We clean supermarkets at night and assemble and maintain our own machines. We need a UV-C disinfection mobile robot that drives itself through closed stores and treats shelf fronts, handles and checkouts with bare lamps.

1. Volume: 20 robots a year.
2. Size: at most 700 mm wide, 1,050 mm long and 2,000 mm high. It must turn right round on the spot in a 1.2 m aisle.
3. Mass: at most 130 kg, ready to run.
4. Light: at least 120 W of UV-C from new lamps, sent out on all sides. The lit part must cover heights from 0.5 to 1.5 m above the floor.
5. Endurance: two hours on a charge at 600 W, lamps and travel included.
6. Travel: at least 1 m/s between jobs. It must climb 1:12 ramps, keep its drive at their foot and crest, and hold there with the power off.
7. Recovery: one person must be able to push a dead robot away.
8. Stability: a push of 80 N at 1.2 m above the floor, from any side, must not tip it.
9. Navigation: it finds its way without marks in the store, sees obstacles near the floor, and uses the store's Wi-Fi.
10. People: the lamps must go out when someone approaches from any side. A cut lead, a dead sensor or a hung computer must also put them out. It needs a hand-operated emergency stop to EN ISO 13850, within reach at the front and at the rear.
11. Surroundings: indoors, up to 30 °C, on smooth floors that may be damp from mopping. Whatever the lamps shine on must stand UV-C.
12. Service: our technicians change a lamp, a battery or a wheel drive in the store with hand tools.

# The design

## What the store asks in numbers

I size at the 130 kg limit.

- **Ramp:** 130 × 9.81 / 12 = 106 N, plus 26 N for 2% rolling drag. That is 66 N a wheel, or 4.1 N m on a 125 mm wheel.
- **Push:** 80 N × 1.2 m = 96 N m at the floor, and 80 × 0.816 = 65 N m at the tower's foot.
- **Energy:** 600 W × 2 h = 1,200 Wh.
- **Light:** a 1,198 mm tube covers the band in one length and gives 15 W of UV-C. Eight just reach 120 W, with nothing left for losses at the reflectors. Ten give 150 W and pair up on five twin ballasts.

## Choices that fix the layout

| Question | Taken | Set aside | Why it loses |
|---|---|---|---|
| Lamps | ten full-length tubes | two tiers of half-length tubes | 40 holders instead of 20, and a dark belt at mid-height |
| Behind the lamps | polished troughs | bare mast | light sent inward falls on the mast |
| Drive | two wheels at mid-length, four castors | driven wheels on the rear castor line | the front corner then sweeps 1.65 m |
| Wheel mounting | sprung rockers | fixed axles | at a ramp's foot the wheels hang 14 mm clear |
| Hood support | four inboard posts | corner pillars | they stand in the scanners' view |

## Seeing all round through one slot

Two 270° laser scanners hang at opposite corners, with their windows in a 49.5 mm slot between skirt and hood. Each is blind only toward the robot, inside lines 215 mm from the centre plane and 378 mm from the axle. The four 20 mm posts stand inside those lines and carry everything above. Upright neck walls screen the slot behind the beams.

Two depth cameras in the nose lean back 18° and see obstacles ahead that lie outside the scan plane. Ten ultrasonic sensors cover the sides and ends.

## A waisted base

The castors sweep about 89 mm around pivots 200 mm from the centre plane, so the pods are 600 mm wide. Between them the flanks step in to 534 mm. The wheel's end screw turns only 2.2 mm from the flank cover. Stays near the ends limit how far a kick can push the skirt, but its lower edge is free between them, where a kick can still press it against the turning screw. Before release that edge needs a stiffener clear of the wheel's swing; the model lacks it.

## Keeping the wheels on the floor

Each drive swings on a rocker pivoted 140 mm ahead of the axle. It moves 7°, or 17 mm, each way between rubber stops. With castors 670 mm apart, a 1:12 ramp's foot takes 14 mm of droop, and its crest 14 mm of bump.

The spring gives 4.6 N/mm × (107 − 61) mm = 212 N. With the drive's own weight the wheel presses with about 255 N, and 190 N at the ramp's foot. Climbing forward there needs a friction of at most 132 / 380 = 0.35. In reverse the thrust at the floor, there 62.5 + 14 = 76.5 mm below the pivot, takes 66 × 76.5 / 140 = 36 N off each wheel, and the need rises to at most 66 / 154 = 0.43.

| At each wheel | Needed | Available |
|---|---|---|
| Running torque | 4.1 N m | 0.48 × 16 × 0.9 = 6.9 N m; rated 6 |
| Holding torque, power off | 3.3 N m | 0.5 × 16 = 8 N m |
| Coupling, at 15 N m drive peak | 15 N m | 24 N m peak |
| Speed | 1 m/s | 3,000 / 16 = 187.5 rpm; 187.5 / 60 × π × 0.125 m = 1.2 m/s |

The dished hub puts the tread's middle 1 mm from the middle of the outer 6004 bearing, so the wheel's upright load hardly bends the axle. One knob in the tail pulls both brake levers through Bowden cables.

## A tower that lifts off whole

The mast is a 120 × 3 mm aluminium tube. At its foot, 65 N m / 31,500 mm³ gives 2 MPa, so strength does not set its size. The tube carries five ballasts around it and the mains lead inside.

Six M8 screws on a 160 mm circle see at most 2 × 65 / (6 × 0.08) = 270 N each from the push. They pass through the 2 mm deck, a 3 mm saddle and an 8 mm nut plate, which spreads the moment to the saddle's walls and on to the posts.

## Energy low down

Two 12.8 V, 72 Ah lithium iron phosphate batteries lie before and behind the axle in plug-in drawers. They hold 1,843 Wh. Stopping at 20% charge leaves 1,475 Wh, or nearly 2.5 hours at 600 W.

## Dark unless everything agrees

Two contactors in series feed the lamp inverter. A safety controller closes them only while:

- the scanners, five presence radars and, at standstill, two motion sensors report clear;
- the warning beacon draws current;
- no stop button is pressed;
- the computer's request keeps pulsing;
- the robot stands or creeps at no more than 0.15 m/s.

A steady signal counts as "off", so a hung program cannot hold the lamps on. A cut lead or a dead sensor reads as "not clear". The stop buttons sit in boxes on 180 mm stands, at the front and rear of the deck. With the boxes on the deck itself they would lie at 0.45 and 0.44 m, about 0.15 m short of the 0.6 m that EN ISO 13850 recommends. The stands bring them to 0.63 and 0.61 m, and their tubes keep the leads out of the light.

## Materials and processes at 20 a year

This volume suits cut, folded, turned and printed parts.

| Pieces | Material | Process | What it asks of the shape |
|---|---|---|---|
| Beams, shelves, pivot hangers, saddle, nut plate, drawers | mild steel S235, 3 to 8 mm | laser, bend; most are welded | tabs and straight bends |
| Skirts, ledges, hood; deck | steel DC01, 1.5 mm; 2 mm | laser, bend, powder coat | 3 mm inside radius at pod corners |
| Rockers | mild steel S235, 5 mm | laser, weld, then bore | both cheeks bored in one setting |
| Tray | aluminium 5052-H32, 5 mm | laser, tap | left bare as the earth plate |
| Tower plates, mast, stop stands | aluminium 6061-T6 | laser; sawn tube; weld | flat flanges |
| Mirrors | aluminium 1050-H14, 1 mm | laser, bend, polish | two bends |
| Hubs, bearing housings | aluminium 6061-T6 | turning | bearing seats in one chucking |
| Axles; posts; pivot pins | steel C45; 11SMnPb30; stainless 303 | turning; axles and pins ground | plain diameters |
| Ring segments | ASA | filament printing | thick walls for screws |
| Camera bezel, drive caps | PA12 | nylon powder printing | open hollows |
| Beacon drum | acetal | turning | plain bores |

Lamps, holders, gearmotors, brakes, castors, batteries, sensors and power electronics are bought.

## Leads that move

Motor, brake and encoder leads cross between the drives to the far tray bush, as do the release cables. This leaves slack for the rockers, about 30 mm at full droop by estimate. Clips keep the sensor leads off wheels and castors. Lamp leads run behind the mirrors.

## Building and servicing

The chassis is welded first and its pivot holes reamed in line. Castors, drives, drawers, cameras and covers follow, then the wired tray, the saddle and the hood. The tower is wired and tested on the bench, then set on the deck. The service plug between the batteries closes last, so no circuit is powered during wiring.

- **Lamp:** its upper holder lifts off on a 40 mm loop of lead and unplugs; the tube then comes out upward.
- **Battery:** slides out with its drawer once the pod's skirt is off and its castors stand straight.
- **Drive:** drops out below with its spring, the robot jacked up and set on stands, after the side skirt, spring cap, leads, release cable and pivot pin.

## Check against the brief

1. **Volume:** met in the choice of processes; not costed.
2. **Size:** met. 603 mm wide over the deck, 949 mm long over the nose sensors and release knob, 1,817 mm to the aerial tips. It sweeps about 1.05 m.
3. **Mass:** to be weighed. The budget is 105 kg; a tally of pieces comes nearer 118 kg.
4. **Light:** height met, as bare glass runs from 0.42 to 1.58 m. The lamps are rated for 150 W; what leaves the tower after the mirrors' losses, and the dose on shelves, are to be tested.
5. **Endurance:** met by calculation with new batteries, nearly 2.5 hours; below 81% of their capacity they miss two.
6. **Travel:** speed, driving torque and holding torque are met. Grip on a damp ramp, climbing either way and parked, is to be tested; if it slips, tyres or springs must change.
7. **Recovery:** the brakes release by hand; the pushing force is to be tested.
8. **Stability:** met by calculation. At 105 kg with castors trailing straight, the lifted side keeps 20 N. If both castors on the side it leans toward are turned inward, it leans up to 2.5°, until the lifted side's drive wheel reaches its droop stop. There 1,030 N × 0.162 m = 167 N m, less 45 N m for the lean even with the centre of gravity 1 m up, still beats the push's 96 N m.
9. **Navigation:** equipped; to be tested.
10. **People:** every sensor and stop path is to be tested on each robot. The stop buttons, 0.63 and 0.61 m above the floor, meet the 0.6 m that EN ISO 13850 recommends; their stands' stiffness under a blow, on the 2 mm deck, and the light they shade are to be tested.
11. **Surroundings:** about 110 W of heat in 27 m³/h of air gives a 12 K rise; to be tested. So are spray from damp floors into the open underside, and the ageing of the ASA ring, the lamp holders and aerials, the coated deck and stop stands, and the plastic controls on them. UV-C embrittles ABS and polyamide, so the stop boxes, their buttons, the isolator knob and the release knob, which juts out past the deck's edge, need metal versions or shields, which aren't drawn yet.
12. **Service:** met for lamps and batteries with hand tools, though the front battery also needs the camera bracket off. Missed for the drives: that job also needs a jack, and the robot has no safe place for one. Before release, the side beams must get jacking points and matching stands, which carry the robot level before anyone reaches under it; the lift and the stands' spacing have to be worked out against tipping, and the job then tested in a store. The model still lacks the jacking points and the stands that match them.

Trade-offs I accept: a ballast sits behind two mirrors, and reaching the inverter or rear scanner means lifting off tower and hood.

design.py (build123d, millimetres) builds the pieces and their assembly, and ends with product, the parts list, where each made piece names the folder of its shop programs. Its other words: bodies: what moves as one, the first standing still; joins: how the copies of a body hold; joints: a tree, each at 0 in the pose drawn; stops: copies that meet at the end of a range; couples: gears, screws, belts and cables; rolls: how it runs on the floor; springs: their two ends; cables: drawn only; order: each copy with the way it comes from, and how far; show: about six seconds of the product at work; along: threaded on before the wire is fixed; yearly: how many are made in a year; spec: the ratings, loads, sizes and flows of such a product; drives: what moves each axis; unit: two parts of one bought reducer or screw. Part 1 of 4:

FILE: design.py
"""UV-C disinfection robot: ten bare tubes round a mirror tower, on a differential-drive base. The nose points to -y."""

import math

from build123d import *


# ---- Base: the waisted plan that both tiers share, and their heights
NOSE_X, NOSE_Y = 190, 462  # where the flat of nose and tail ends
POD_X, CORNER_Y, POD_Y = 300, 432, 275  # the wide pod at each end
FLANK_X, FLANK_Y = 267, 256  # the recessed flank between the pods
SKIRT_Z, CHASSIS_Z, HOOD_Z, DECK_Z = 35, 164, 215, 374
SKIN, CORNER_R = 1.5, 3  # cover sheet, and its inside radius at upright corners
SEAM, COVER_GAP = 0.3, 0.8  # room beside a printed piece, and beside a cover that comes off
SLOT_Z = CHASSIS_Z + SKIN
DECK_T, DECK_LIP, CREASE_Y, FALL = 2, 1.5, 135, 9  # behind the crease the deck falls toward the tail
DECK_UNDER = DECK_Z - DECK_T
NECK_X, NECK_Y, NECK_TOP = 196, 268, 211  # upstand that closes the slot inboard of the laser fields
SLIT_Y, SLIT_W, SLIT_L, SLIT_LEAN = -214, 5, 64, 12  # slanted air slit in the hood's flank
DECK_RIB_T, DECK_RIB_H, DECK_RIB_Y = 3, 20, 290  # under the deck's edge, behind each flank
FOOTING_W, FOOTING_L, FOOTING_H, FOOTING_T, FOOTING_SCREW = 24, 32, 50, 4, 22  # brackets that screw the hood to the tray
FOOTING_X, FOOTING_YS, DRIVER_HOLE = 140, (-170, 223), 9  # the driver comes up through the slot's floor
HATCH, HATCH_OPENING, HATCH_SCREWS, HATCH_Z = (244, 96), (200, 80), (224, 64), 264  # in the tail, at the control board

# ---- Openings in the covers
SONAR, SMALL_SONAR = (35, 16), (24, 12)  # pitch and diameter of a row of three holes
SONAR_Y, HOOD_SONAR_Z, SKIRT_SONAR_Z, END_SONAR_Z = 150, 250, 100, 258
POD_SONAR_Y, POD_SONAR_Z = 327, 122
SONAR_H, SONAR_DEEP, SONAR_EAR, SONAR_EAR_T, STUD_FLANGE = 22, 14, 18, 4, 10  # case and weld studs behind the holes
EYE_X, EYE_Z = 35, 335  # two motion sensors in the nose
FLANK_HOLE, FLANK_HOLE_AT = 10, (115, 93)  # a single air hole in each skirt flank
LOW_RADAR_Y, LOW_RADAR_Z, LOW_RADAR_DEEP, LOW_RADAR_LEAD = 110, 190, 16, 12  # one looks out of each wall of the neck
PANEL_HOLE, PANEL_THREAD, PANEL_NUT_H = 22.3, 22, 6  # IEC 60947-5-1 panel hole and its M22 x 1.5 thread
STOP_Y, STOP_RISE, STOP_TRAVEL, STOP_DEEP = -368, 24, 4, 47
STATION_AT, STATION_W, STATION_BASE_H, STATION_H, STATION_WALL = (101, 90), 68, 30, 53, 2.5  # across, and down the slope
STATION_SCREWS = [(-25, -27), (25, 27)]
STATION_LEAD, LEAD_HOLE = (-22, 0), 14  # where the leads leave the box, and their hole in the deck
STAND_H, STAND_D, STAND_WALL, STAND_BORE = 180, 60, 3, 50  # lifts each stop button over 0.6 m
STAND_FOOT, STAND_FOOT_T, STAND_PITCH = 84, 6, 64
ISOLATOR_AT, ISOLATOR_DEEP = (0, 172), 42  # behind the tower
PANEL_KEY_W, PANEL_KEY_RISE = 3.2, 1.8  # IEC 60947-5-1 keyway, which keeps the isolator from turning
TAIL_X, RESET_Z, RESET_DEEP = 170, 270, 20  # reset button left of the hatch
CHARGE_Z, CHARGE_DEEP, CHARGE_PINS = 256, 30, 9  # charging socket right of the hatch
RELEASE_Z, RELEASE_DEEP, RELEASE_STEM, RELEASE_TRAVEL = 295, 42, 8, 8  # over it, the knob that opens both brakes

# ---- Camera pocket
POCKET_X, POCKET_Z, POCKET_NOTCH, BEZEL_WALL, BEZEL_BACK = 61, 44, 10, 3, 5
BEZEL_AT, BEZEL_LEAN, BEZEL_STRIP, TOE_IN = (0, -414, 80), 18, 18, 25  # the back wall leans, and its wings turn inward
BEZEL_SCREWS = (38, -5)  # up the middle strip
CAMERA_OUT, CAMERA_L, CAMERA_W, CAMERA_SCREWS, CAMERA_PLUG = 27, 90, 25, 45, 36
BRACKET_T, BRACKET_W, BRACKET_DROP = 5, 28, 18
BRACKET_Y, BRACKET_BAR, BRACKET_SCREW_XS = -336, (400, 32), (150, 188)  # its bar is screwed across the front castor shelves

# ---- Chassis
PLATE, BREAK = 3, 0.5  # chassis sheet; chamfer on turned pieces
BEAM_T, BEAM_X, FLANGE_X, BEAM_Y, RIB_Z = 4, 137, 222, 316, 155
FLANGE_UNDER = CHASSIS_Z - BEAM_T
SHELF_X, SHELF_Y, SHELF_END_Y, SHELF_T = 252, 238, 390, 6
STAY_Z, STAY_H, STAY_PLAY, STAY_GUSSET = 40, 20, 0.5, (60, 30)  # outriggers that keep a kicked skirt off the wheel and prop the shelves
STAY_L = FLANK_X - SKIN - STAY_PLAY - BEAM_X - BEAM_T
ARCH_W, ARCH_Z, LOOM_Y, LOOM_Z, LOOM_HOLE = 78, 118, 38, 138, 20
CASTOR_X, CASTOR_Y = 200, 335
POST_X, POST_Y, POST_D, POST_THREAD, POST_DRILLED = 178, 270, 20, 20, 24
PILLAR_L = 30
SHELF_PILLARS = ((151, 381), (238, 268))
PILLARS = [(side * x, y) for x, y in SHELF_PILLARS for side in (-1, 1)]
LEDGE_X, LEDGE_YS = 207, (-235, -75, 75, 235)
CLIP_X, CLIP_YS = 252, (-220, -80, 60, 200)  # clips under the slot's floor keep the sonar leads off wheel and castors
CLIP_W, CLIP_L, CLIP_H, CLIP_T, CLIP_MOUTH = 18, 16, 8.5, 1.5, 2.5

# ---- Battery drawers: each slides out under its pod, between the castors
BATTERY, BATTERY_POLE_X, BATTERY_POLE_Y, POLE_H, BATTERY_PORT_X = (260, 168, 150), 75, 45, 6, 40
BATTERY_PLAY = 1.5
PAN_L = BATTERY[1] + BATTERY_PLAY + 2 * PLATE
PAN_X, PAN_Z, PAN_H, PAN_WINDOW = (BATTERY[0] + BATTERY_PLAY) / 2 + PLATE, SKIRT_Z + PLATE, 84, (90, 120)
PAN_LIP, PAN_RELIEF, PAN_PLAY = 17, 10, 1  # its side lips pass under the pivot pins' noses; its inner wall is guided by the beams
PAN_EAR_X, PAN_EAR_ZS, PAN_SCREW_X, PAN_SCREW_ZS = 163, (48, 108), 153, (58, 98)
BATTERY_Y = SHELF_Y + PLATE - PAN_L / 2
CROSS_Y, CROSS_Z, CROSS_TONGUE = 50, 124, (84, 174)  # the cross member's wall, and the tongue on it that carries the socket
STRAP_W, STRAP_SCREW_X, STRAP_SCREW_Z, STRAP_END_Z, PULL_L, PULL_HOLE = 40, 10, 112, 94, 42, 24
PAD_T, PAD_SHEET = 7, 10  # the foam is squeezed by 30%
STRAP_Z = PAN_Z + PLATE + BATTERY[2] + PAD_T
DOCK_Z, DOCK_NOSE, DOCK_BODY, DOCK_EAR_T, DOCK_SCREW_X = 152, (30, 16, 14), (38, 24, 24), 3, 30  # the drawer's connector
DOCK_BASE, DOCK_FOOT_SCREW, DOCK_POLE_X = 8, 21, 8

# ---- Castor, 100 x 32 on a 100 x 85 plate
CASTOR_D, CASTOR_W, CASTOR_H, CASTOR_TRAIL = 100, 32, 128, 38
CASTOR_PLATE, CASTOR_BOLTS = (100, 85, 3), (80, 60)
CASTOR_HUB, CASTOR_AXLE, CASTOR_SHEET, CASTOR_RACE, CASTOR_RACE_H = 44, 10, 2.5, 64, 10
SHELF_TOP = CASTOR_H + SHELF_T
POST_L = HOOD_Z - SHELF_TOP

# ---- Drive units; an X is a distance from the robot's middle plane
WHEEL_D, WHEEL_W, WHEEL_X, RIM_D, RIM_T = 125, 40, 202, 100, 6
RIM_GRIP, RIM_SHOULDER, RIM_LEAD = 0.2, (106, 3), 1  # the tyre's steel band is pressed on, up to the shoulder
AXLE_Z = WHEEL_D / 2
HUB_X, HUB_L, HUB_BOSS, HUB_PCD, HUB_HOLE_D = 235, 20, 40, 64, 16  # six lightening holes on that circle
CHEEK_T, CHEEK_H, INNER_CHEEK_X, OUTER_CHEEK_X = 5, 71, 146, 195
ROCKER_X = (INNER_CHEEK_X + OUTER_CHEEK_X + CHEEK_T) / 2
ROCKER_TOP = AXLE_Z + CHEEK_H / 2 + CHEEK_T
PIVOT_Y, ROCKER_NOSE_Y, ROCKER_TAIL_Y, ROCKER_SWING = -140, -226, 44, 7  # 17 mm each way; the foot of a 1:12 ramp takes 14
PIVOT_D, PIVOT_PLAY, SLEEVE_D, SLEEVE_L = 12, 0.04, 28, 57.5
BUSH_OD, BUSH_GRIP, BUSH_L, BUSH_FLANGE, BUSH_T = 18, 0.04, 12, 24, 3  # s7 in a reamed H7 seat
HANGER_X, HANGER_W, HANGER_TAB = 207, 80, (24, 3)  # the tab stands in a slot of the beam's flange
SHIM, SHIMS = (12, 18, 1), 2  # DIN 988, picked from 0.1, 0.5 and 1 to leave the rocker 0.2 to 0.5 of end float
SHIM_X = ROCKER_X + SLEEVE_L / 2 + BUSH_T
KEEPER_X, KEEPER, KEEPER_T, KEEPER_SCREWS = HANGER_X + CHEEK_T, (38, 30), 2, [(-11, 14), (11, 14)]
KEEPER_RISE = 7
PIN_X, PIN_L, PIN_GROOVE_D, PIN_GROOVE_W = 134.5, 98, 9, 2.5
PIN_NOSE_D, PIN_NOSE_L, PIN_THREAD, PIN_DRILLED = 10, 2.5, 10, 13  # a taper to find the bushes, and an M6 thread for a puller
PIN_GROOVE_Z = KEEPER_X + (KEEPER_T - PIN_GROOVE_W) / 2 - PIN_X
SPRING_OD, SPRING_WIRE, SPRING_COILS, SPRING_FREE = 35, 3.2, 7, 107
SPRING_L = CHASSIS_Z - ROCKER_TOP
SPRING_HOLE, SPRING_PILOT_D = 38, 27  # it drops in through the beam's flange once the rocker is pinned
SPRING_CAP, SPRING_SCREW_Y, SPRING_SCREW_L = (40, 76, 4), 28, 40  # two long screws draw the cap down, and let the spring off for service
SEAT_D, SEAT_H, SEAT_CHAMFER, SEAT_THREAD, SEAT_DRILLED = 25, 33.5, 1, 14, 17
SEAT_YS, BUFFER_YS = (PIVOT_Y + 70, PIVOT_Y - 70), (PIVOT_Y + 62, PIVOT_Y - 62)  # bump, droop
BUFFER_D, BUFFER_H, BUFFER_STUD = 20, 15, 12
PILOT_D, DRIVE_PCD = 50, 70  # face of a size 60 planetary gearbox
PILOT_BORE = PILOT_D + 0.03
GEARBOX_D, GEARBOX_L, GEARBOX_FLANGE, RATIO = 62, 52, 8, 16
MOTOR_D, MOTOR_L, MOTOR_SHAFT, MOTOR_TAIL = 76, 40, 6, 46
BRAKE_D, BRAKE_L, BRAKE_PCD, BRAKE_DISC, BRAKE_PLATE, BRAKE_GAP, BRAKE_HUB = 46, 25, 40, 4, 2.5, 0.1, 10.5
BRAKE_HUB_L, BRAKE_SLEEVE = 8, 5
LEVER_Z, LEVER_L, LEVER_W, LEVER_T, LEVER_PIN = 11, 60, 10, 3, 4  # the brake's hand release: its pivot, and the reach of its cable's eye
LEVER_SWING = math.degrees(RELEASE_TRAVEL / LEVER_L)
BOWDEN_D, BOWDEN_WIRE, BOWDEN_HOLE = 5, 1.5, 2.5
CAP_R, CAP_TOP, CAP_END, CAP_WALL, CAP_SLOT, CAP_BOSS, CAP_SEAT = 31.5, 40, 50, 2, 26, 10, 5  # the cap over brake and encoder
BRAKE_X = INNER_CHEEK_X - GEARBOX_L - MOTOR_L
READER_PLATE_T, READER, READER_R, READER_SCREWS = 4, (35, 25, 10), 10.7, (28, 27.7)  # screws: apart, and from the axis
READER_SUNK, READER_SLEEVE = 3.2, 4
RING_D, RING_W, RING_HUB, RING_L, RING_SCREW_Z = 20.4, 10, 15, 18, 14
ENCODER_X = BRAKE_X - BRAKE_L - READER_PLATE_T
COUPLING_D, COUPLING_L, COUPLING_X, JOURNAL_D, JOURNAL_L = 35, 40, 153, 14, 14.5
COUPLING_SCREWS = (6, COUPLING_L - 6)
BEARING_BORE, BEARING_OD, BEARING_W, BEARING_RING, BEARING_GAP = 20, 42, 12, 27, 8  # 6004
BEARING_SEAT = BEARING_BORE + 0.01  # k5
HOUSING_LIP, HOUSING_L, HOUSING_D, HOUSING_FLANGE_D, HOUSING_FLANGE_T, HOUSING_MOUTH = 2, 38, 54, 84, 6, 37
BEARING_XS = (OUTER_CHEEK_X + HOUSING_LIP, OUTER_CHEEK_X + HOUSING_LIP + BEARING_W + BEARING_GAP)
HOUSING_PILOT, HOUSING_CLIP = PILOT_D - 0.03, BEARING_XS[1] + BEARING_W - OUTER_CHEEK_X
DISH = HUB_X - WHEEL_X
SPACER_D, SPACER_BORE, SPACER_L = 26, 20.2, HUB_X - BEARING_XS[1] - BEARING_W
AXLE_X, AXLE_L, AXLE_COLLAR, AXLE_THREAD, AXLE_DRILLED, SLIP = 179, 75, 25, 16, 19, 0.03
HUB_KEY, JOURNAL_KEY = (6, 14, 3.5), (5, 12, 3)  # DIN 6885 A: width, length, depth in the shaft
HUB_KEY_X, JOURNAL_KEY_X = HUB_X + 9, AXLE_X + 7.5
KEYWAYS = ((HUB_KEY, HUB_KEY_X, BEARING_BORE), (JOURNAL_KEY, JOURNAL_KEY_X, JOURNAL_D))
KEYWAY_RISE = 2.8  # DIN 6885, in the hub
WHEEL_WASHER = (6.6, 28, 5)
AXLE_CLIP, BORE_CLIP = (19, 1.2, 1.3), (44.5, 1.75, 1.85)  # DIN 471, 472: groove, ring, groove width

# ---- Equipment tray and what stands on it
TRAY_T, TRAY_INSET = 5, 4
TRAY_TOP = HOOD_Z + TRAY_T
DUCT_X, DUCT_HOLE = 75, 40
SADDLE_X, SADDLE_Y, SADDLE_FOOT_X, SADDLE_FOOT_Y, SADDLE_WINDOW = 150, 130, 192, 285, (220, 84)
NUT_PLATE, NUT_PLATE_BORE = (284, 190, 8), 130
SCANNER_AT, SCANNER_W, SCANNER_H, SCANNER_LIFT, SCANNER_BACK, SCANNER_DROP = (215, -378), 102, 100, 2, 54, 50
SCANNER_SCREWS, SCANNER_FOOT, SCANNER_FOOT_SCREWS, SCANNER_BRACKET = (40, 60), 28, (40, 20), (64, 80)
RAIL_Y, RAIL_L, RAIL_W, RAIL_H, RAIL_SCREWS = -88, 280, 35, 7.5, (-125, 0, 125)  # EN 60715 top-hat rail
MODULE_L, MODULE_SHOULDER, MODULE_H, MODULE_ROWS, TERMINAL_DEEP = 84, 50, 70, (-37, -27.5, 27.5, 37), 2
FUSE_W, BLOCK_W, CONTACTOR_W, PRECHARGE_W, CONVERTER_W = 27, 28, 35, 22.5, 32
FUSE_X, BLOCK_XS, CONTACTOR_XS, PRECHARGE_XS, CONVERTER_X = -125, (-97, -68.5), (-36.5, -1, 34.5), (63.5, 86.5), 114
INVERTER, INVERTER_AT = (150, 230, 70), (-65, 157)
DRIVER, DRIVER_AT = (100, 130, 30), (85, 112)
COMPUTER, COMPUTER_AT = (110, 130, 45), (85, 255)
ROUTER, ROUTER_AT = (50, 110, 25), (220, -60)
FUSE_BLOCK, FUSE_BLOCK_AT = (50, 110, 25), (-222, -60)
SAFETY, SAFETY_AT = (54, 190, 45), (222, 100)
EAR_L, EAR_T, SOCKET_RISE = 12, 2, 6  # screw flanges and sockets of the boxed units
INVERTER_SOCKETS = {"minus": (-20, -92), "plus": (30, -92), "mains": (-55, -92), "earth": (-68, -92)}
DRIVER_SOCKETS = {"minus": (-40, -44), "plus": (-25, -44), "left motor": (-8, -44), "right motor": (8, -44), "logic": (24, -44),
                  "safety": (39, -44), "bus": (-35, 44)}
COMPUTER_SOCKETS = {"supply": (-42, -44), "left camera": (-25, -44), "right camera": (-8, -44), "front scanner": (9, -44),
                    "batteries": (25, -44), "router": (42, -44), "rear scanner": (-42, 44), "usb": (-20, 44)}
SAFETY_PORTS = ["front scanner", "front stop", "supply", "left eye", "right eye", "lamp precharge", "lamp contactor 1", "lamp contactor 2",
                "drive contactor", "drive precharge", "front radar", "left radar", "rear radar", "right radar", "left encoder",
                "right encoder", "top radar", "beacon", "driver", "rear stop", "board", "rear scanner", "reset", "charge", "release"]
SAFETY_SOCKETS = {name: (17 * (k % 3 - 1), 16 * (k // 3 - 4)) for k, name in enumerate(SAFETY_PORTS)}
ROUTER_SOCKETS = {"left aerial": (-10, 32), "right aerial": (10, 32), "network": (10, -5)}
FUSE_BLOCK_SOCKETS = {"charge in": (-12, 30), "charge out": (-12, -30), "control in": (12, -10), "control out": (12, 10)}
EARTH_SCREWS = {"inverter": (-135, -150), "tower": (-222, 80), "deck": (-215, -150), "left flank": (-222, 40), "right flank": (215, -135),
                "hatch": (115, 380)}
LUG_REACH, LUG_RISE, TAB_X, TAB_H = 10, 12, 3.6, 10  # where an earth wire meets a ring terminal, and a welded tab
FAN_AT, FAN_W, FAN_T, FAN_PITCH, FAN_BORE, FAN_HUB = (-215, -365), 80, 25, 71.5, 76.4, 35
BOARD, BOARD_Y, BOARD_LIFT, BOARD_HOLE = (150, 84, 1.6), 386, 10, 3.2
BOARD_SCREWS = [(x, y) for x in (-70, 0, 70) for y in (-37, 37)]
BOARD_PLUGS = {"supply": (-56, -33), "left brake": (-31, -33), "right brake": (-16, -33), "safety": (16, -33), "driver": (40, -34),
               "fan 1": (-58, 34), "fan 2": (-46, 34), "left sonars": (13, 34), "right sonars": (31, 34), "hood sonars": (52, 34),
               "usb": (66, 0)}
USB_RISE = 4

# ---- Tower
LAMPS, LAMP_R = 10, 160
TUBE_L, TUBE_D, PIN_D, PIN_PITCH, PIN_H, CAP_L = 1198, 26, 2.4, 12.7, 7, 14  # T8 tube with G13 caps
FOOT_T, FOOT_PCD, FOOT_BOLTS, FOOT_HOLE = 10, 160, 6, 50
FOOT_TOP = DECK_Z + FOOT_T
SOCKET_H, SOCKET_IN, SOCKET_SUNK = 20, 106, 13  # ring segment: height, inner apothem, and height of the tube's cap face in it
SOCKET_SCREWS = [(side * 22, -114) for side in (-1, 1)]
SOCKET_RIB_W, SOCKET_RIB_T, SOCKET_RIB_H, SOCKET_BORE_DEEP = 72, 9, 54, 10
TUBE_Z = FOOT_TOP + SOCKET_SUNK
TUBE_FLOAT = 2.5  # for the tube's tolerance; the holders' sprung contacts take it up
TOWER_TOP = TUBE_Z + TUBE_L + TUBE_FLOAT + SOCKET_SUNK
HOLDER_D, HOLDER_END, HOLDER_NECK_Z, HOLDER_THREAD, HOLDER_MOUTH = 42, 12, 7.5, 38, 17
BAND_D, BAND_H = 48, 7  # the holder's widest part, just under its collar
COLLAR_D, COLLAR_TOP, SEAL_T = 44, 22, 2.4
LUG_W, LUG_Z, LUG_T, LUG_L, LUG_SCREW = 14, -9, 6, 38, 30  # the holder's fixing lug
MIRROR_T, MIRROR_FLOOR, MIRROR_FLAT, MIRROR_SLOPE, MIRROR_EDGE = 1, 128, 16, 35, 46
MIRROR_GAP, MIRROR_FLOAT = 0.5, 3  # the upper screws stand in slots, which take up the welded mast's length
MIRROR_Z = FOOT_TOP + SOCKET_H + MIRROR_GAP
MIRROR_L = TOWER_TOP - SOCKET_H - MIRROR_FLOAT - MIRROR_Z
MIRROR_SCREW_OUT, MIRROR_SCREW_Z = 15, 66  # along the wing, and from the ring's outer face
CORE_D, CORE_WALL, CORE_HOLE, CORE_HOLE_Z, COAX_HOLE_Z = 120, 3, 14, 60, 60
FOOT_TAB_X, TOP_TAB_R, TOP_TAB_ANGLE, MIRROR_TAB_Z = 85, 96, 36, 130
BALLAST, BALLAST_Z = (40, 280, 28), 320  # five stand round the mast, each behind the two lamps that it feeds
BALLAST_SOCKETS = {"lamp 1": (-12, -118), "lamp 2": (12, -118), "top 1": (-12, 118), "top 2": (12, 118), "in": (-12, -100), "out": (12, -100)}
RIVET_HOLE, RIVET_HEAD, RIVET_L, RIVET_THREAD = 6, (9, 1), 10, 4.5  # M4 rivet nuts
HEAD_T, HEAD_D, HEAD_BORE, HEAD_PCD, HEAD_SCREWS = 8, 170, 100, 148, 6
CORE_L = TOWER_TOP - HEAD_T - FOOT_TOP
TOP_T, TOP_APOTHEM, TOP_SLOT = 6, 121, 14  # the leads of radar and beacon hang clear in the slot
NOTCH_W, NOTCH_R = 10, 90  # each upper holder's lead rises through a notch when the holder is lifted off its tube
TOP_Z = TOWER_TOP + TOP_T
DRUM_D, DRUM_H, DRUM_BORE, DRUM_ROOF, DRUM_HOLE, DRUM_PCD, DRUM_THREAD = 68, 56, 50, 4, 22.5, 59, 12
BEACON_D, BEACON_H, BEACON_STUD = 66, 18, 14
RADAR_D, RADAR_H, RADAR_SCREW_X, BEACON_LEAD_Y = 40, 24, 15, -22.5
AERIAL_X, AERIAL_D, AERIAL_H, AERIAL_STUD = 100, 12, 200, 14

# ---- Metric fasteners
PITCH = {3: 0.5, 4: 0.7, 5: 0.8, 6: 1, 8: 1.25, 22: 1.5, 38: 2}
CLEAR = {3: 3.4, 4: 4.5, 5: 5.5, 6: 6.6, 8: 9}
CAP_HEAD = {3: (5.5, 2.5), 4: (7, 3), 5: (8.5, 4), 6: (10, 5), 8: (13, 6)}  # ISO 4762: head, key
BUTTON_HEAD = {3: (5.7, 1.65, 2), 4: (7.6, 2.2, 2.5), 5: (9.5, 2.75, 3), 6: (10.5, 3.3, 4)}  # ISO 7380: head, height, key
LOCK_NUT = {3: (5.5, 2.4, 4), 6: (10, 5.2, 7), 8: (13, 6.8, 9.2)}  # ISO 7040: across flats, hexagon, height
CLINCH = {4: (5.4, 7.9, 2), 6: (8.7, 11, 4)}  # clinch nuts: hole, body, height
HEX_HEAD = (10, 4)  # ISO 4017 M6: across flats, height
SUNK_HEAD = 6.72  # ISO 10642 M3

UP = (Align.CENTER, Align.CENTER, Align.MIN)
DOWN = (Align.CENTER, Align.CENTER, Align.MAX)
FLIP = Rot(180, 0, 0)
SIDES = (-1, 1)  # left and right, or front and rear


# ======== Places


def polar(radius, angle):
    return radius * math.cos(math.radians(angle)), radius * math.sin(math.radians(angle))


def ring_of(diameter, count, start=0):
    return [polar(diameter / 2, start + 360 * k / count) for k in range(count)]


def xy(place):
    return place.position.X, place.position.Y


def grid(across, along):
    return [(i * across / 2, j * along / 2) for i in SIDES for j in SIDES]


def inside_wall(x, y, z, inward):
    """A place on the inner face of an upright cover whose outer face passes through x, y: z points inward, y up."""
    inward = Vector(*inward)
    return Plane(Vector(x, y, z) + inward * SKIN, Vector(0, 0, 1).cross(inward), inward).location


def on_axle(side, x, way=1, y=0):
    """A place on a drive axle (or, with y, on its pivot): z points outward, or inward with way -1; -y is up."""
    return Plane((side * x, y, AXLE_Z), (0, -side * way, 0), (side * way, 0, 0)).location


def terminal_columns(width):
    """Where the terminals stand across a rail module."""
    count = int(width // 11)
    return [(k + 0.5) * width / count - width / 2 for k in range(count)]


def ear_holes(size, pairs=True):
    """Screw holes in the end flanges of a boxed unit."""
    width, length, _ = size
    return grid(width - EAR_L, length - EAR_L) if pairs else [(0, end * (length - EAR_L) / 2) for end in SIDES]


ENDS = [Rot(0, 0, 0), Rot(0, 0, 180)]  # a piece drawn for the front, and its copy at the rear
SLOPE = Pos(0, CREASE_Y, DECK_Z) * Rot(-FALL, 0, 0)  # the top of the falling deck
STANDS = [Pos(0, STOP_Y, DECK_Z), SLOPE * Pos(*STATION_AT)]  # front and rear, each square to the deck
STAND_HOLES = grid(STAND_PITCH, STAND_PITCH)
STOP_BOXES = [stand * Pos(0, 0, STAND_H) for stand in STANDS]
ISOLATOR = SLOPE * Pos(*ISOLATOR_AT)
STOPS = [box * Pos(0, 0, STATION_H) for box in STOP_BOXES]
HATCH_ON = inside_wall(0, NOSE_Y + SKIN, HATCH_Z, (0, -1, 0))
NOSE_SONAR, TAIL_SONAR = inside_wall(0, -NOSE_Y, END_SONAR_Z, (0, 1, 0)), HATCH_ON * Pos(0, END_SONAR_Z - HATCH_Z)
HATCH_NUTS = [HATCH_ON * Pos(*at, SKIN) for at in grid(*HATCH_SCREWS)]
RESET = inside_wall(-TAIL_X, NOSE_Y, RESET_Z, (0, -1, 0))
CHARGE, RELEASE = (inside_wall(TAIL_X, NOSE_Y, z, (0, -1, 0)) for z in (CHARGE_Z, RELEASE_Z))
CHARGE_CONTACTS = ring_of(CHARGE_PINS, 3, 30)  # plus, minus, pilot
FOOTINGS = ([turn * Pos(side * FOOTING_X, SKIN - NOSE_Y, TRAY_TOP) for turn in ENDS for side in SIDES]
            + [Pos(side * (FLANK_X - SKIN), y, TRAY_TOP) * Rot(0, 0, side * 90) for side in SIDES for y in FOOTING_YS])
FOOTING_HOLES = [xy(place * Pos(0, FOOTING_SCREW)) for place in FOOTINGS]
HOOD_SONARS = [inside_wall(side * FLANK_X, SONAR_Y, HOOD_SONAR_Z, (-side, 0, 0)) for side in SIDES]
SKIRT_SONARS = [inside_wall(side * FLANK_X, -SONAR_Y, SKIRT_SONAR_Z, (-side, 0, 0)) for side in SIDES]
POD_SONARS = [inside_wall(side * POD_X, end * POD_SONAR_Y, POD_SONAR_Z, (-side, 0, 0)) for end in SIDES for side in SIDES]
SONARS = [*SKIRT_SONARS, NOSE_SONAR, TAIL_SONAR, *HOOD_SONARS]
SONAR_STUDS = [place * Pos(end * (pitch + SONAR_EAR), 0) for places, (pitch, _) in ((POD_SONARS, SMALL_SONAR), (SONARS, SONAR))
               for place in places for end in SIDES]
EYES = [inside_wall(side * EYE_X, -NOSE_Y, EYE_Z, (0, 1, 0)) for side in SIDES]
LOW_RADARS = {"front": inside_wall(0, -NECK_Y - SKIN, LOW_RADAR_Z, (0, 1, 0)), "rear": inside_wall(0, NECK_Y + SKIN, LOW_RADAR_Z, (0, -1, 0)),
              "left": inside_wall(-NECK_X, LOW_RADAR_Y, LOW_RADAR_Z, (1, 0, 0)),
              "right": inside_wall(NECK_X, LOW_RADAR_Y, LOW_RADAR_Z, (-1, 0, 0))}
CLIPS = [Plane((side * CLIP_X, y, CHASSIS_Z), (side, 0, 0), (0, 0, -1)).location for side in SIDES for y in CLIP_YS]
BEZEL = Pos(*BEZEL_AT) * Rot(90 - BEZEL_LEAN, 0, 0)  # the middle strip: z points out of the pocket, y up the strip
CAMERAS = [BEZEL * Pos(side * BEZEL_STRIP, 0) * Rot(0, -side * TOE_IN, 0) * Pos(side * CAMERA_OUT, 0) for side in SIDES]
CASTORS = [Pos(side * CASTOR_X, end * CASTOR_Y, CASTOR_H) for end in SIDES for side in SIDES]
FORKS = [castor * Rot(0, 0, -90) for castor in CASTORS]  # trailing, as when the robot drives forward
CASTOR_CENTRE = Pos(-CASTOR_TRAIL, 0, CASTOR_D / 2 - CASTOR_H) * Rot(90, 0, 0)
CASTOR_HOLES = [castor * Pos(*at) for castor in CASTORS for at in grid(*CASTOR_BOLTS)]
POSTS = grid(2 * POST_X, 2 * POST_Y)
SHELVES = [Plane((0, 0, SHELF_TOP if side == end else CASTOR_H), (side, 0, 0), (0, 0, -side * end)).location
           for side in SIDES for end in SIDES]
BRACKET_HOLES = [(side * x, BRACKET_Y) for side in SIDES for x in BRACKET_SCREW_XS]
STAYS = [Plane((side * (BEAM_X + BEAM_T), end * (SHELF_Y - BEAM_T / 2) + side * BEAM_T / 2, STAY_Z), (side, 0, 0), (0, -side, 0)).location
         for side in SIDES for end in SIDES]
HANGERS = [Plane((side * HANGER_X, PIVOT_Y, AXLE_Z), (0, side, 0), (side, 0, 0)).location for side in SIDES]
KEEPERS = [hanger * Pos(0, 0, CHEEK_T) for hanger in HANGERS]
DRAWERS = [turn * Pos(0, -BATTERY_Y) for turn in ENDS]  # each pulls out along its -y
BATTERIES = [drawer * Pos(0, 0, PAN_Z + PLATE) for drawer in DRAWERS]
FACING = {-1: Rot(90, 0, 0), 1: Rot(-90, 0, 180)}  # z toward the front or the rear, y up
PAN_SCREWS = [Pos(side * PAN_SCREW_X, -PAN_L / 2, z) * FACING[-1] for side in SIDES for z in PAN_SCREW_ZS]
STRAP_SCREWS = [Pos(side * STRAP_SCREW_X, end * (PAN_L / 2 + PLATE), STRAP_SCREW_Z) * FACING[end] for end in SIDES for side in SIDES]
DOCK_PLUG = Pos(0, PAN_L / 2 + PLATE, DOCK_Z) * FACING[1]
DOCK_SOCKET = Pos(0, -CROSS_Y - PLATE, DOCK_Z) * FACING[-1]
DOCK_PLUG_HOLES = [(side * STRAP_SCREW_X, -DOCK_FOOT_SCREW) for side in SIDES]
DOCK_SOCKET_HOLES = [(side * DOCK_SCREW_X, 0) for side in SIDES]
DRIVE_BOLTS = ring_of(DRIVE_PCD, 4, 45)
HOUSING_BOLTS = [polar(DRIVE_PCD / 2, middle + side * 20) for middle in (0, 180) for side in SIDES]
HUB_HOLES = ring_of(HUB_PCD, 6, 30)
BRAKE_BOLTS = ring_of(BRAKE_PCD, 3, 90)
CAP_BOLTS = [polar(BRAKE_PCD / 2, 90 + side * 60) for side in SIDES]
READER_BOLTS = [(side * READER_SCREWS[0] / 2, -READER_SCREWS[1]) for side in SIDES]
SCANNERS = [turn * Pos(*SCANNER_AT, TRAY_TOP) * Rot(0, 0, 45) for turn in ENDS]  # each looks out along its -y
SCANNER_FEET = [place * Pos(side * SCANNER_FOOT_SCREWS[0] / 2, SCANNER_BACK + SCANNER_FOOT_SCREWS[1]) for place in SCANNERS
                for side in SIDES]
INVERTER_ON, DRIVER_ON, COMPUTER_ON, ROUTER_ON = (Pos(*at, TRAY_TOP) for at in (INVERTER_AT, DRIVER_AT, COMPUTER_AT, ROUTER_AT))
FUSE_BLOCK_ON, SAFETY_ON = (Pos(*at, TRAY_TOP) for at in (FUSE_BLOCK_AT, SAFETY_AT))
UNIT_HOLES = [(SAFETY_ON, ear_holes(SAFETY, False)), (INVERTER_ON, ear_holes(INVERTER)),
              (DRIVER_ON, ear_holes(DRIVER)), (COMPUTER_ON, ear_holes(COMPUTER)), (ROUTER_ON, ear_holes(ROUTER, False)),
              (FUSE_BLOCK_ON, ear_holes(FUSE_BLOCK, False))]
UNIT_SCREWS = [place * Pos(*hole) for place, holes in UNIT_HOLES for hole in holes]
FANS = [turn * Pos(*FAN_AT, TRAY_TOP) for turn in ENDS]
FAN_SCREWS = [place * Pos(*hole) for place in FANS for hole in grid(FAN_PITCH, FAN_PITCH)]
FAN_FRAMES = [FANS[0] * Pos(0, 0, FAN_T) * FLIP, FANS[1]]  # air leaves at the struts: up into the hood in front, down out of it behind
BOARD_ON = Pos(0, BOARD_Y, TRAY_TOP + BOARD_LIFT)
TRAY_LUGS = {name: Pos(*at, TRAY_TOP) for name, at in EARTH_SCREWS.items()}
EARTH_TABS = {"deck": Pos(-215, -230, DECK_UNDER) * FLIP, "left flank": inside_wall(-FLANK_X, -70, 340, (1, 0, 0)),
              "right flank": inside_wall(FLANK_X, -70, 340, (-1, 0, 0)), "hatch": HATCH_ON * Pos(75, 26)}
STATIONS = [Rot(0, 0, 360 * k / LAMPS) for k in range(LAMPS)]  # the first lamp faces the nose
SOCKETS = [turn * Pos(0, 0, FOOT_TOP) for turn in STATIONS] + [turn * Pos(0, 0, TOWER_TOP) * Rot(0, 180, 0) for turn in STATIONS]
HOLDERS = [socket * Pos(0, -LAMP_R, SOCKET_SUNK) for socket in SOCKETS]
MIRROR_SCREWS = [Pos(side * MIRROR_FLAT, -MIRROR_FLOOR) * Rot(0, 0, -side * MIRROR_SLOPE) * Pos(side * MIRROR_SCREW_OUT, 0) * Rot(90, 0, 0)
                 for side in SIDES]
MIRROR_TABS = [turn * Pos(0, MIRROR_T - MIRROR_FLOOR, FOOT_TOP + MIRROR_TAB_Z) * Rot(-90, 0, 0) for turn in STATIONS]
TOWER_TABS = [*[Pos(side * FOOT_TAB_X, 0, FOOT_TOP) * Rot(0, 0, 90) for side in SIDES],
              Rot(0, 0, TOP_TAB_ANGLE) * Pos(TOP_TAB_R, 0, TOWER_TOP) * FLIP]
BALLAST_SEATS = [turn * Rot(0, 0, 180 / LAMPS) * Pos(0, -CORE_D / 2, BALLAST_Z) * FACING[-1] for turn in STATIONS[::2]]
BALLASTS = [Pos(0, 0, FOOT_TOP) * seat * Pos(0, 0, RIVET_HEAD[1]) for seat in BALLAST_SEATS]
RIVETS = [seat * Pos(*hole) for seat in BALLAST_SEATS for hole in ear_holes(BALLAST, False)]
FOOT_HOLES = ring_of(FOOT_PCD, FOOT_BOLTS, 30)
HEAD_HOLES = ring_of(HEAD_PCD, HEAD_SCREWS, 30)
DRUM_HOLES = ring_of(DRUM_PCD, 3, 90)
COAX_PORTS = [Pos(side * CORE_D / 2, 0, CORE_L - COAX_HOLE_Z) * Rot(0, side * 90, 0) for side in SIDES]
MAST_PORTS = [*COAX_PORTS, Pos(CORE_D / 2, 0, CORE_HOLE_Z) * Rot(0, 90, 0), Pos(0, -CORE_D / 2, CORE_HOLE_Z) * FACING[-1]]  # earth, mains


# ======== Shared sketches and tools


def folded(line, thickness, radius=None):
    """The section of a folded sheet: one face follows line, the metal lies to its left, and each bend has that inside radius."""
    points = [Vector(*point) for point in line]
    ways = [(b - a).normalized() for a, b in zip(points, points[1:])]
    lefts = [Vector(-way.Y, way.X) for way in ways]
    mitres = [(a + b) / (1 + a.dot(b)) for a, b in zip([lefts[0], *lefts], [*lefts, lefts[-1]])]
    back = [point + mitre * thickness for point, mitre in zip(points, mitres)]
    with BuildSketch() as section:
        with BuildLine():
            Polyline(*points, *back[::-1], close=True)
        make_face()
        for k in range(1, len(points) - 1):
            turns_left = ways[k - 1].cross(ways[k]).Z > 0
            for corner, outside in ((points[k], turns_left), (back[k], not turns_left)):
                fillet(section.vertices().sort_by_distance(corner)[0], (radius or thickness) + thickness * outside)
    return section.sketch


def pod_line(end):
    """The outer face of the front (-1) or rear (1) pod, anticlockwise from above."""
    half = [(FLANK_X, FLANK_Y), (POD_X, POD_Y), (POD_X, CORNER_Y), (NOSE_X, NOSE_Y)]
    return [(end * x, end * y) for x, y in half + [(-x, y) for x, y in half[::-1]]]


def plan(grow=0):
    """The outline of the base, grown all round."""
    with BuildSketch() as outline:
        Polygon(*pod_line(-1), *pod_line(1), align=None)
        if grow:
            offset(amount=grow, kind=Kind.INTERSECTION)
        fillet(outline.vertices().filter_by(lambda corner: abs(corner.X) > FLANK_X + 10 or abs(corner.Y) > CORNER_Y),
               CORNER_R + SKIN + max(grow, 0))
    return outline.sketch


def pod_wall(end, height):
    """A pod's upright wall, standing on z = 0."""
    with BuildPart() as wall:
        extrude(folded(pod_line(end), SKIN, CORNER_R), amount=height, dir=(0, 0, 1))
    return wall.part


def drills(places, diameter, depth=10):
    """Round bars along the z of each place, reaching depth both ways: they cut holes through thin walls."""
    with BuildPart() as bars:
        with Locations(*places):
            Cylinder(diameter / 2, 2 * depth)
    return bars.part


def sonar_holes(places, size, base):
    """Three holes at each place, for a piece whose origin lies at the height base."""
    pitch, diameter = size
    return drills([Pos(0, 0, -base) * place * Pos(k * pitch, 0) for place in places for k in (-1, 0, 1)], diameter)


def turned(profile):
    """A solid of revolution about z from (radius, z) corners."""
    with BuildPart() as solid:
        with BuildSketch(Plane.XZ):
            Polygon(*profile, align=None)
        revolve(axis=Axis.Z)
    return solid.part


def mirror_line(behind=0):
    """A trough's bright face, or a line so far behind it, for the lamp at -y."""
    flat = MIRROR_FLAT + behind * math.tan(math.radians(MIRROR_SLOPE / 2))
    floor = behind - MIRROR_FLOOR
    edge = floor - (MIRROR_EDGE - flat) * math.tan(math.radians(MIRROR_SLOPE))
    return [(-MIRROR_EDGE, edge), (-flat, floor), (flat, floor), (MIRROR_EDGE, edge)]


# ======== Skirt


def make_front_skirt():
    with BuildPart() as skirt:
        add(pod_wall(-1, CHASSIS_Z - SKIRT_Z))
        with Locations((0, -NOSE_Y, POCKET_Z - SKIRT_Z)):  # camera window
            Box(2 * POCKET_X, 10, CHASSIS_Z, align=UP, mode=Mode.SUBTRACT)
        add(sonar_holes(POD_SONARS[:2], SMALL_SONAR, SKIRT_Z), mode=Mode.SUBTRACT)
    return skirt.part


def make_rear_skirt():
    with BuildPart() as skirt:
        add(pod_wall(1, CHASSIS_Z - SKIRT_Z))
        add(sonar_holes(POD_SONARS[2:], SMALL_SONAR, SKIRT_Z), mode=Mode.SUBTRACT)
    return skirt.part


def make_rear_ledge():
    """The floor of the slot over a pod, with the neck's end wall folded up from it. It is notched to slide off past the posts."""
    notch, root = POST_D + 4, NECK_Y + 6
    with BuildPart() as ledge:
        with BuildSketch():
            add(plan())
            split(bisect_by=Plane.XZ.offset(-FLANK_Y - SEAM), keep=Keep.BOTTOM)
            Rectangle(2 * POST_X, 2 * root, mode=Mode.SUBTRACT)
            with GridLocations(2 * POST_X, 0, 2, 1):
                SlotCenterToCenter(2 * (POST_Y + 4), notch, rotation=90, mode=Mode.SUBTRACT)
        extrude(amount=SKIN)
        extrude(Plane.YZ * folded([(NECK_Y, NECK_TOP - CHASSIS_Z), (NECK_Y, 0), (root + 4, 0)], SKIN), amount=POST_X - notch / 2, both=True)
        add(drills([Pos(*at) for at in FOOTING_HOLES], DRIVER_HOLE), mode=Mode.SUBTRACT)
        add(drills([Pos(*at) for at in PILLARS], CLEAR[5]), mode=Mode.SUBTRACT)
        add(drills([Pos(0, 0, -CHASSIS_Z) * LOW_RADARS["rear"]], PANEL_HOLE), mode=Mode.SUBTRACT)
    return ledge.part


def make_front_ledge():
    with BuildPart() as ledge:
        add(make_rear_ledge(), rotation=(0, 0, 180))
        with Locations((0, -NOSE_Y, 0)):  # notch over the cameras
            Box(2 * POCKET_X, 2 * POCKET_NOTCH, 10, mode=Mode.SUBTRACT)
    return ledge.part


def make_right_skirt():
    """Flank, slot floor and neck wall in one Z section."""
    top = SLOT_Z - SKIRT_Z
    with BuildPart() as skirt:
        extrude(Plane.XZ * folded([(FLANK_X, 0), (FLANK_X, top), (NECK_X, top), (NECK_X, NECK_TOP - SKIRT_Z)], SKIN),
                amount=FLANK_Y - COVER_GAP, both=True)
        add(sonar_holes(SKIRT_SONARS[1:], SONAR, SKIRT_Z), mode=Mode.SUBTRACT)
        add(drills([Pos(FLANK_X, *FLANK_HOLE_AT) * Pos(0, 0, -SKIRT_Z) * Rot(0, 90, 0)], FLANK_HOLE), mode=Mode.SUBTRACT)
        add(drills([Pos(0, 0, -SKIRT_Z) * LOW_RADARS["right"]], PANEL_HOLE), mode=Mode.SUBTRACT)
        add(drills([Pos(LEDGE_X, y, top) for y in LEDGE_YS], CLEAR[4]), mode=Mode.SUBTRACT)
        add(drills([Pos(*at, top) for at in FOOTING_HOLES], DRIVER_HOLE), mode=Mode.SUBTRACT)
    return skirt.part


def make_left_skirt():
    with BuildPart() as skirt:
        add(mirror(make_right_skirt(), about=Plane.YZ, mode=Mode.PRIVATE))
    return skirt.part


def bezel_room(wall=0, back=0):
    """The camera pocket's section, seen down its leaning back wall; with wall and back, the outside of the bezel."""
    half = POCKET_X + wall
    strip = BEZEL_STRIP + back * math.tan(math.radians(TOE_IN / 2))
    wing = (half - strip) * math.tan(math.radians(TOE_IN)) - back
    with BuildSketch(Plane(BEZEL * Rot(90, 0, 0))) as section:
        Polygon((-half, wing), (-strip, -back), (strip, -back), (half, wing), (half, 120), (-half, 120), align=None)
    return section.sketch


def make_camera_bezel():
    """The pocket is open below, so that nothing lies in it."""
    floor, roof = SKIRT_Z + BEZEL_WALL, CHASSIS_Z - 1
    with BuildPart() as bezel:
        extrude(bezel_room(BEZEL_WALL, BEZEL_BACK), amount=150, both=True)
        with Locations((0, SKIN + COVER_GAP - NOSE_Y, floor)):
            Box(4 * POCKET_X, 200, roof - floor, align=(Align.CENTER, Align.MIN, Align.MIN), mode=Mode.INTERSECT)
        with BuildPart(mode=Mode.SUBTRACT):
            extrude(bezel_room(), amount=150, both=True)
            split(bisect_by=Plane.XY.offset(roof - BEZEL_WALL), keep=Keep.BOTTOM)
        add(drills([BEZEL * Pos(0, up) for up in BEZEL_SCREWS], CLEAR[5]), mode=Mode.SUBTRACT)
        add(drills([camera * Pos(0, end * CAMERA_SCREWS / 2) for camera in CAMERAS for end in SIDES], CLEAR[3], 6), mode=Mode.SUBTRACT)
        add(drills([camera * Pos(0, CAMERA_PLUG) for camera in CAMERAS], 13, 6), mode=Mode.SUBTRACT)  # USB-C plugs
    return bezel.part


# ======== Hood


def make_deck():
    run, reach = NOSE_Y - CREASE_Y + 20, NOSE_Y + 20
    tail = (CREASE_Y + run, DECK_T - run * math.tan(math.radians(FALL)))
    slope = Pos(0, 0, -DECK_UNDER) * SLOPE
    with BuildPart() as deck:
        extrude(Plane.YZ * folded([tail, (CREASE_Y, DECK_T), (-reach, DECK_T)], DECK_T), amount=POD_X + 20, both=True)
        with BuildPart(mode=Mode.INTERSECT):
            extrude(plan(DECK_LIP), amount=10, both=True)
            split(bisect_by=Plane.XZ.offset(-CREASE_Y - 20), keep=Keep.TOP)
            extrude(slope * falling_plan(), amount=10, both=True)
        add(drills([Pos(*at) for at in FOOT_HOLES], CLEAR[8]), mode=Mode.SUBTRACT)
        add(drills([Pos()], DUCT_HOLE), mode=Mode.SUBTRACT)
        add(drills([slope * Pos(*ISOLATOR_AT)], PANEL_HOLE), mode=Mode.SUBTRACT)
        with Locations(slope * Pos(*ISOLATOR_AT) * Pos(0, PANEL_HOLE / 2)):
            Box(PANEL_KEY_W, 2 * PANEL_KEY_RISE, 10, mode=Mode.SUBTRACT)
        stands = [Pos(0, 0, -DECK_UNDER) * stand for stand in STANDS]
        add(drills([stand * Pos(*at) for stand in stands for at in STAND_HOLES], CLEAR[5]), mode=Mode.SUBTRACT)
        add(drills(stands, LEAD_HOLE), mode=Mode.SUBTRACT)
    return deck.part


def falling_plan():
    """The deck's outline behind the crease, in the plane of the slope."""
    with BuildSketch() as outline:
        Polygon(*[(x, (y - CREASE_Y) / math.cos(math.radians(FALL))) for x, y in [(FLANK_X, CREASE_Y), *pod_line(1), (-FLANK_X, CREASE_Y)]],
                align=None)
        offset(amount=DECK_LIP, kind=Kind.INTERSECTION)
        fillet(outline.vertices().filter_by(lambda corner: abs(corner.X) > FLANK_X + 10 or corner.Y > CORNER_Y - CREASE_Y),
               CORNER_R + SKIN + DECK_LIP)
    return outline.sketch


def make_hood_nose():
    with BuildPart() as wall:
        add(pod_wall(-1, DECK_UNDER - HOOD_Z))
        add(sonar_holes([NOSE_SONAR], SONAR, HOOD_Z), mode=Mode.SUBTRACT)
        add(drills([Pos(0, 0, -HOOD_Z) * eye for eye in EYES], PANEL_HOLE), mode=Mode.SUBTRACT)
    return wall.part


def make_hood_tail():
    with BuildPart() as wall:
        add(pod_wall(1, DECK_UNDER - HOOD_Z))
        split(bisect_by=Plane(Pos(0, 0, -HOOD_Z) * SLOPE).offset(-DECK_T), keep=Keep.BOTTOM)
        with BuildSketch(Plane(Pos(0, 0, -HOOD_Z) * HATCH_ON)):
            RectangleRounded(*HATCH_OPENING, 8)
        extrude(amount=2 * SKIN, mode=Mode.SUBTRACT)
        add(drills([Pos(0, 0, -HOOD_Z) * nut for nut in HATCH_NUTS], CLINCH[4][0]), mode=Mode.SUBTRACT)
        add(drills([Pos(0, 0, -HOOD_Z) * place for place in (RESET, CHARGE, RELEASE)], PANEL_HOLE), mode=Mode.SUBTRACT)
    return wall.part


def make_hatch():
    with BuildPart() as hatch:
        with BuildSketch():
            RectangleRounded(*HATCH, 6)
            with GridLocations(*HATCH_SCREWS, 2, 2):
                Circle(CLEAR[4] / 2, mode=Mode.SUBTRACT)
            with Locations((0, END_SONAR_Z - HATCH_Z)):
                with GridLocations(SONAR[0], 0, 3, 1):
                    Circle(SONAR[1] / 2, mode=Mode.SUBTRACT)
        extrude(amount=SKIN)
    return hatch.part

def deck_line(reach, height):
    """The deck's underside seen from the side, at that height, from the front to the rear."""
    knee = CREASE_Y - DECK_T * math.tan(math.radians(FALL / 2))
    return [(-reach, height), (knee, height), (reach, height - (reach - knee) * math.tan(math.radians(FALL)))]


def make_deck_rib():
    with BuildPart() as rib:
        with BuildSketch():
            Polygon(*deck_line(DECK_RIB_Y, -DECK_RIB_H), *deck_line(DECK_RIB_Y, 0)[::-1], align=None)
        extrude(amount=DECK_RIB_T)
    return rib.part


def make_hood_bracket():
    """Welded to its wall with the tray as the jig."""
    with BuildPart() as bracket:
        extrude(Plane.YZ * folded([(0, FOOTING_H), (0, 0), (FOOTING_L, 0)], FOOTING_T), amount=FOOTING_W / 2, both=True)
        add(drills([Pos(0, FOOTING_SCREW)], 4), mode=Mode.SUBTRACT)  # M4
    return bracket.part


def make_stand_foot():
    """Foot of a stop button's stand, screwed on from under the deck."""
    with BuildPart() as foot:
        with BuildSketch():
            RectangleRounded(STAND_FOOT, STAND_FOOT, 8)
            Circle(STAND_BORE / 2, mode=Mode.SUBTRACT)
            with Locations(*STAND_HOLES):
                Circle(2.5, mode=Mode.SUBTRACT)  # M5
        extrude(amount=STAND_FOOT_T)
    return foot.part


def make_stand_tube():
    """The button's leads run down inside it, out of the light."""
    length = STAND_H - STAND_FOOT_T - PLATE
    with BuildPart() as tube:
        Cylinder(STAND_D / 2, length, align=UP)
        Cylinder(STAND_D / 2 - STAND_WALL, length, align=UP, mode=Mode.SUBTRACT)
    return tube.part


def make_stand_head():
    """The button's box is screwed on from below, beside the tube."""
    with BuildPart() as head:
        with BuildSketch():
            RectangleRounded(STATION_W, STATION_W, 5)
            Circle(STAND_BORE / 2, mode=Mode.SUBTRACT)
            with Locations(*STATION_SCREWS):
                Circle(CLEAR[4] / 2, mode=Mode.SUBTRACT)
        extrude(amount=PLATE)
    return head.part


def make_hood_flank():
    """It comes off sideways, to reach the tray. Flat, so the one piece serves both sides; x runs toward the tail."""
    reach = FLANK_Y - COVER_GAP
    with BuildPart() as wall:
        with BuildSketch():
            Polygon((-reach, 0), (reach, 0), *deck_line(reach, DECK_UNDER - COVER_GAP - HOOD_Z)[::-1], align=None)
            with Locations((SONAR_Y, HOOD_SONAR_Z - HOOD_Z)):
                with GridLocations(SONAR[0], 0, 3, 1):
                    Circle(SONAR[1] / 2, mode=Mode.SUBTRACT)
            with Locations((SLIT_Y, 0)):
                SlotOverall(2 * SLIT_L, SLIT_W, rotation=90 - SLIT_LEAN, mode=Mode.SUBTRACT)
        extrude(amount=SKIN)
    return wall.part


# ======== Tower


def make_tower_foot():
    with BuildPart() as foot:
        with BuildSketch():
            RegularPolygon(LAMP_R, LAMPS)
            fillet(vertices(), 2)
            Circle(FOOT_HOLE / 2, mode=Mode.SUBTRACT)
        extrude(amount=FOOT_T)
        add(drills([Pos(*at) for at in FOOT_HOLES], 8, FOOT_T), mode=Mode.SUBTRACT)  # M8: its screws stand out below as studs
        add(drills([turn * Pos(*at) for turn in STATIONS for at in SOCKET_SCREWS], 4, FOOT_T), mode=Mode.SUBTRACT)  # M4
    return foot.part


def make_core_tube():
    """The mast inside the mirrors."""
    with BuildPart() as core:
        Cylinder(CORE_D / 2, CORE_L, align=UP)
        Cylinder(CORE_D / 2 - CORE_WALL, CORE_L, align=UP, mode=Mode.SUBTRACT)
        add(drills(MAST_PORTS, CORE_HOLE, 6), mode=Mode.SUBTRACT)
        add(drills(RIVETS, RIVET_HOLE, 6), mode=Mode.SUBTRACT)
    return core.part


def make_head_flange():
    with BuildPart() as flange:
        Cylinder(HEAD_D / 2, HEAD_T, align=UP)
        add(drills([Pos()], HEAD_BORE), mode=Mode.SUBTRACT)
        add(drills([Pos(*at) for at in HEAD_HOLES], 6), mode=Mode.SUBTRACT)  # M6
    return flange.part


def make_top_plate():
    with BuildPart() as plate:
        with BuildSketch():
            RegularPolygon(TOP_APOTHEM, LAMPS, major_radius=False)
            with PolarLocations(TOP_APOTHEM, LAMPS, -90):
                SlotOverall(2 * (TOP_APOTHEM - NOTCH_R), NOTCH_W, mode=Mode.SUBTRACT)
            fillet(vertices().filter_by(lambda corner: math.hypot(corner.X, corner.Y) > TOP_APOTHEM), 3)
            SlotCenterPoint((0, BEACON_LEAD_Y / 2), (0, BEACON_LEAD_Y), TOP_SLOT, mode=Mode.SUBTRACT)
        extrude(amount=TOP_T)
        add(drills([Pos(*at) for at in HEAD_HOLES] + [Pos(side * AERIAL_X, 0) for side in SIDES], CLEAR[6]), mode=Mode.SUBTRACT)
        add(drills([Pos(*at) for at in DRUM_HOLES], CLEAR[4]), mode=Mode.SUBTRACT)
        add(drills([Pos(side * RADAR_SCREW_X, 0) for side in SIDES], CLEAR[3]), mode=Mode.SUBTRACT)
        add(drills([turn * Pos(*at) for turn in STATIONS for at in SOCKET_SCREWS], 4), mode=Mode.SUBTRACT)  # M4
    return plate.part


def make_ring_segment():
    """A tenth of the black ring at each end of the tower: it seats a lamp holder and carries the end of a mirror."""
    half = math.radians(180 / LAMPS)
    face = LAMP_R * math.cos(half)
    with BuildPart() as segment:
        with BuildSketch():
            Polygon(*[(side * (r * math.tan(half) - SEAM), -r) for side, r in ((-1, SOCKET_IN), (-1, face), (1, face), (1, SOCKET_IN))],
                    align=None)
        extrude(amount=SOCKET_H)
        with BuildSketch(Plane.XY.offset(SOCKET_H)):  # rib behind the mirror
            Polygon(*mirror_line(MIRROR_T), *mirror_line(MIRROR_T + SOCKET_RIB_T)[::-1], align=None)
            Rectangle(SOCKET_RIB_W, 2 * LAMP_R, mode=Mode.INTERSECT)
            fillet(vertices().filter_by(lambda corner: abs(corner.X) > SOCKET_RIB_W / 2 - SEAM), 1)
        extrude(amount=SOCKET_RIB_H)
        with Locations((0, -LAMP_R)):  # seat of the holder, and the channel for its lug and lead
            Cylinder(BAND_D / 2 + 0.5, SOCKET_H, align=UP, mode=Mode.SUBTRACT)
            Box(LUG_W + 2 * SEAM, LAMP_R, SOCKET_SUNK + LUG_Z + LUG_T, align=(Align.CENTER, Align.MIN, Align.MIN), mode=Mode.SUBTRACT)
        with Locations((0, LUG_SCREW - LAMP_R)):  # for an M4 heat-set insert
            Cylinder(2.5, SOCKET_H - 2, align=UP, mode=Mode.SUBTRACT)
        with Locations(*[(x, y, SOCKET_H) for x, y in SOCKET_SCREWS]):
            CounterBoreHole(CLEAR[4] / 2, 4, SOCKET_BORE_DEEP, SOCKET_H)
        add(drills([Pos(0, 0, MIRROR_SCREW_Z) * place for place in MIRROR_SCREWS], 2.3, SOCKET_RIB_T + 3), mode=Mode.SUBTRACT)
    return segment.part


def make_mirror():
    with BuildPart() as trough:
        extrude(folded(mirror_line(), MIRROR_T), amount=MIRROR_L, dir=(0, 0, 1))
        add(drills([Pos(0, 0, FOOT_TOP + MIRROR_SCREW_Z - MIRROR_Z) * place for place in MIRROR_SCREWS], CLEAR[3]), mode=Mode.SUBTRACT)
        with BuildSketch(*[Plane(Pos(0, 0, TOWER_TOP - MIRROR_SCREW_Z - MIRROR_Z) * place) for place in MIRROR_SCREWS]):
            SlotCenterToCenter(2 * MIRROR_FLOAT, CLEAR[3], rotation=90)
        extrude(amount=2 * MIRROR_T, both=True, mode=Mode.SUBTRACT)
    return trough.part


def make_beacon_drum():
    """Radome of the presence radar, and the beacon's stand."""
    with BuildPart() as drum:
        Cylinder(DRUM_D / 2, DRUM_H, align=UP)
        chamfer(drum.edges().filter_by(GeomType.CIRCLE), BREAK)
        Cylinder(DRUM_BORE / 2, DRUM_H - DRUM_ROOF, align=UP, mode=Mode.SUBTRACT)
        add(drills([Pos(0, 0, DRUM_H)], DRUM_HOLE), mode=Mode.SUBTRACT)
        with Locations(*DRUM_HOLES):  # M4
            Cylinder(2, DRUM_THREAD, align=UP, mode=Mode.SUBTRACT)
            Cylinder(1.65, DRUM_THREAD + 1.1, align=UP, mode=Mode.SUBTRACT)
    return drum.part


def make_uv_tube():
    with BuildPart() as tube:
        Cylinder(TUBE_D / 2, TUBE_L, align=UP)
        with Locations((0, 0, CAP_L)):
            Cylinder(TUBE_D / 2 - 1, TUBE_L - 2 * CAP_L, align=UP, mode=Mode.SUBTRACT)
        with Locations(*[(side * PIN_PITCH / 2, 0, z) for side in SIDES for z in (-PIN_H, TUBE_L)]):
            Cylinder(PIN_D / 2, PIN_H, align=UP)
    return tube.part


def make_lamp_holder():
    """G13 socket; z = 0 is the face that the tube's cap meets."""
    with BuildPart() as holder:
        with Locations((0, 0, -HOLDER_END)):
            Cylinder(HOLDER_D / 2, HOLDER_END + HOLDER_NECK_Z, align=UP)
        fillet(holder.edges().group_by(Axis.Z)[0], 9)
        with Locations((0, 0, HOLDER_NECK_Z)):
            Cylinder(BAND_D / 2, BAND_H, align=DOWN)
        fillet(holder.edges().filter_by(GeomType.CIRCLE).sort_by(SortBy.RADIUS)[-2:], 1)
        Cylinder(HOLDER_THREAD / 2, HOLDER_MOUTH, align=UP)
        with Locations((0, 0, LUG_Z)):
            Box(LUG_W, LUG_L, LUG_T, align=(Align.CENTER, Align.MIN, Align.MIN))
        add(drills([Pos(0, LUG_SCREW)], CLEAR[4]), mode=Mode.SUBTRACT)
        Cylinder(TUBE_D / 2 + 0.3, HOLDER_MOUTH, align=UP, mode=Mode.SUBTRACT)
        add(drills([Pos(side * PIN_PITCH / 2, 0) for side in SIDES], PIN_D, PIN_H + 1), mode=Mode.SUBTRACT)
    return holder.part
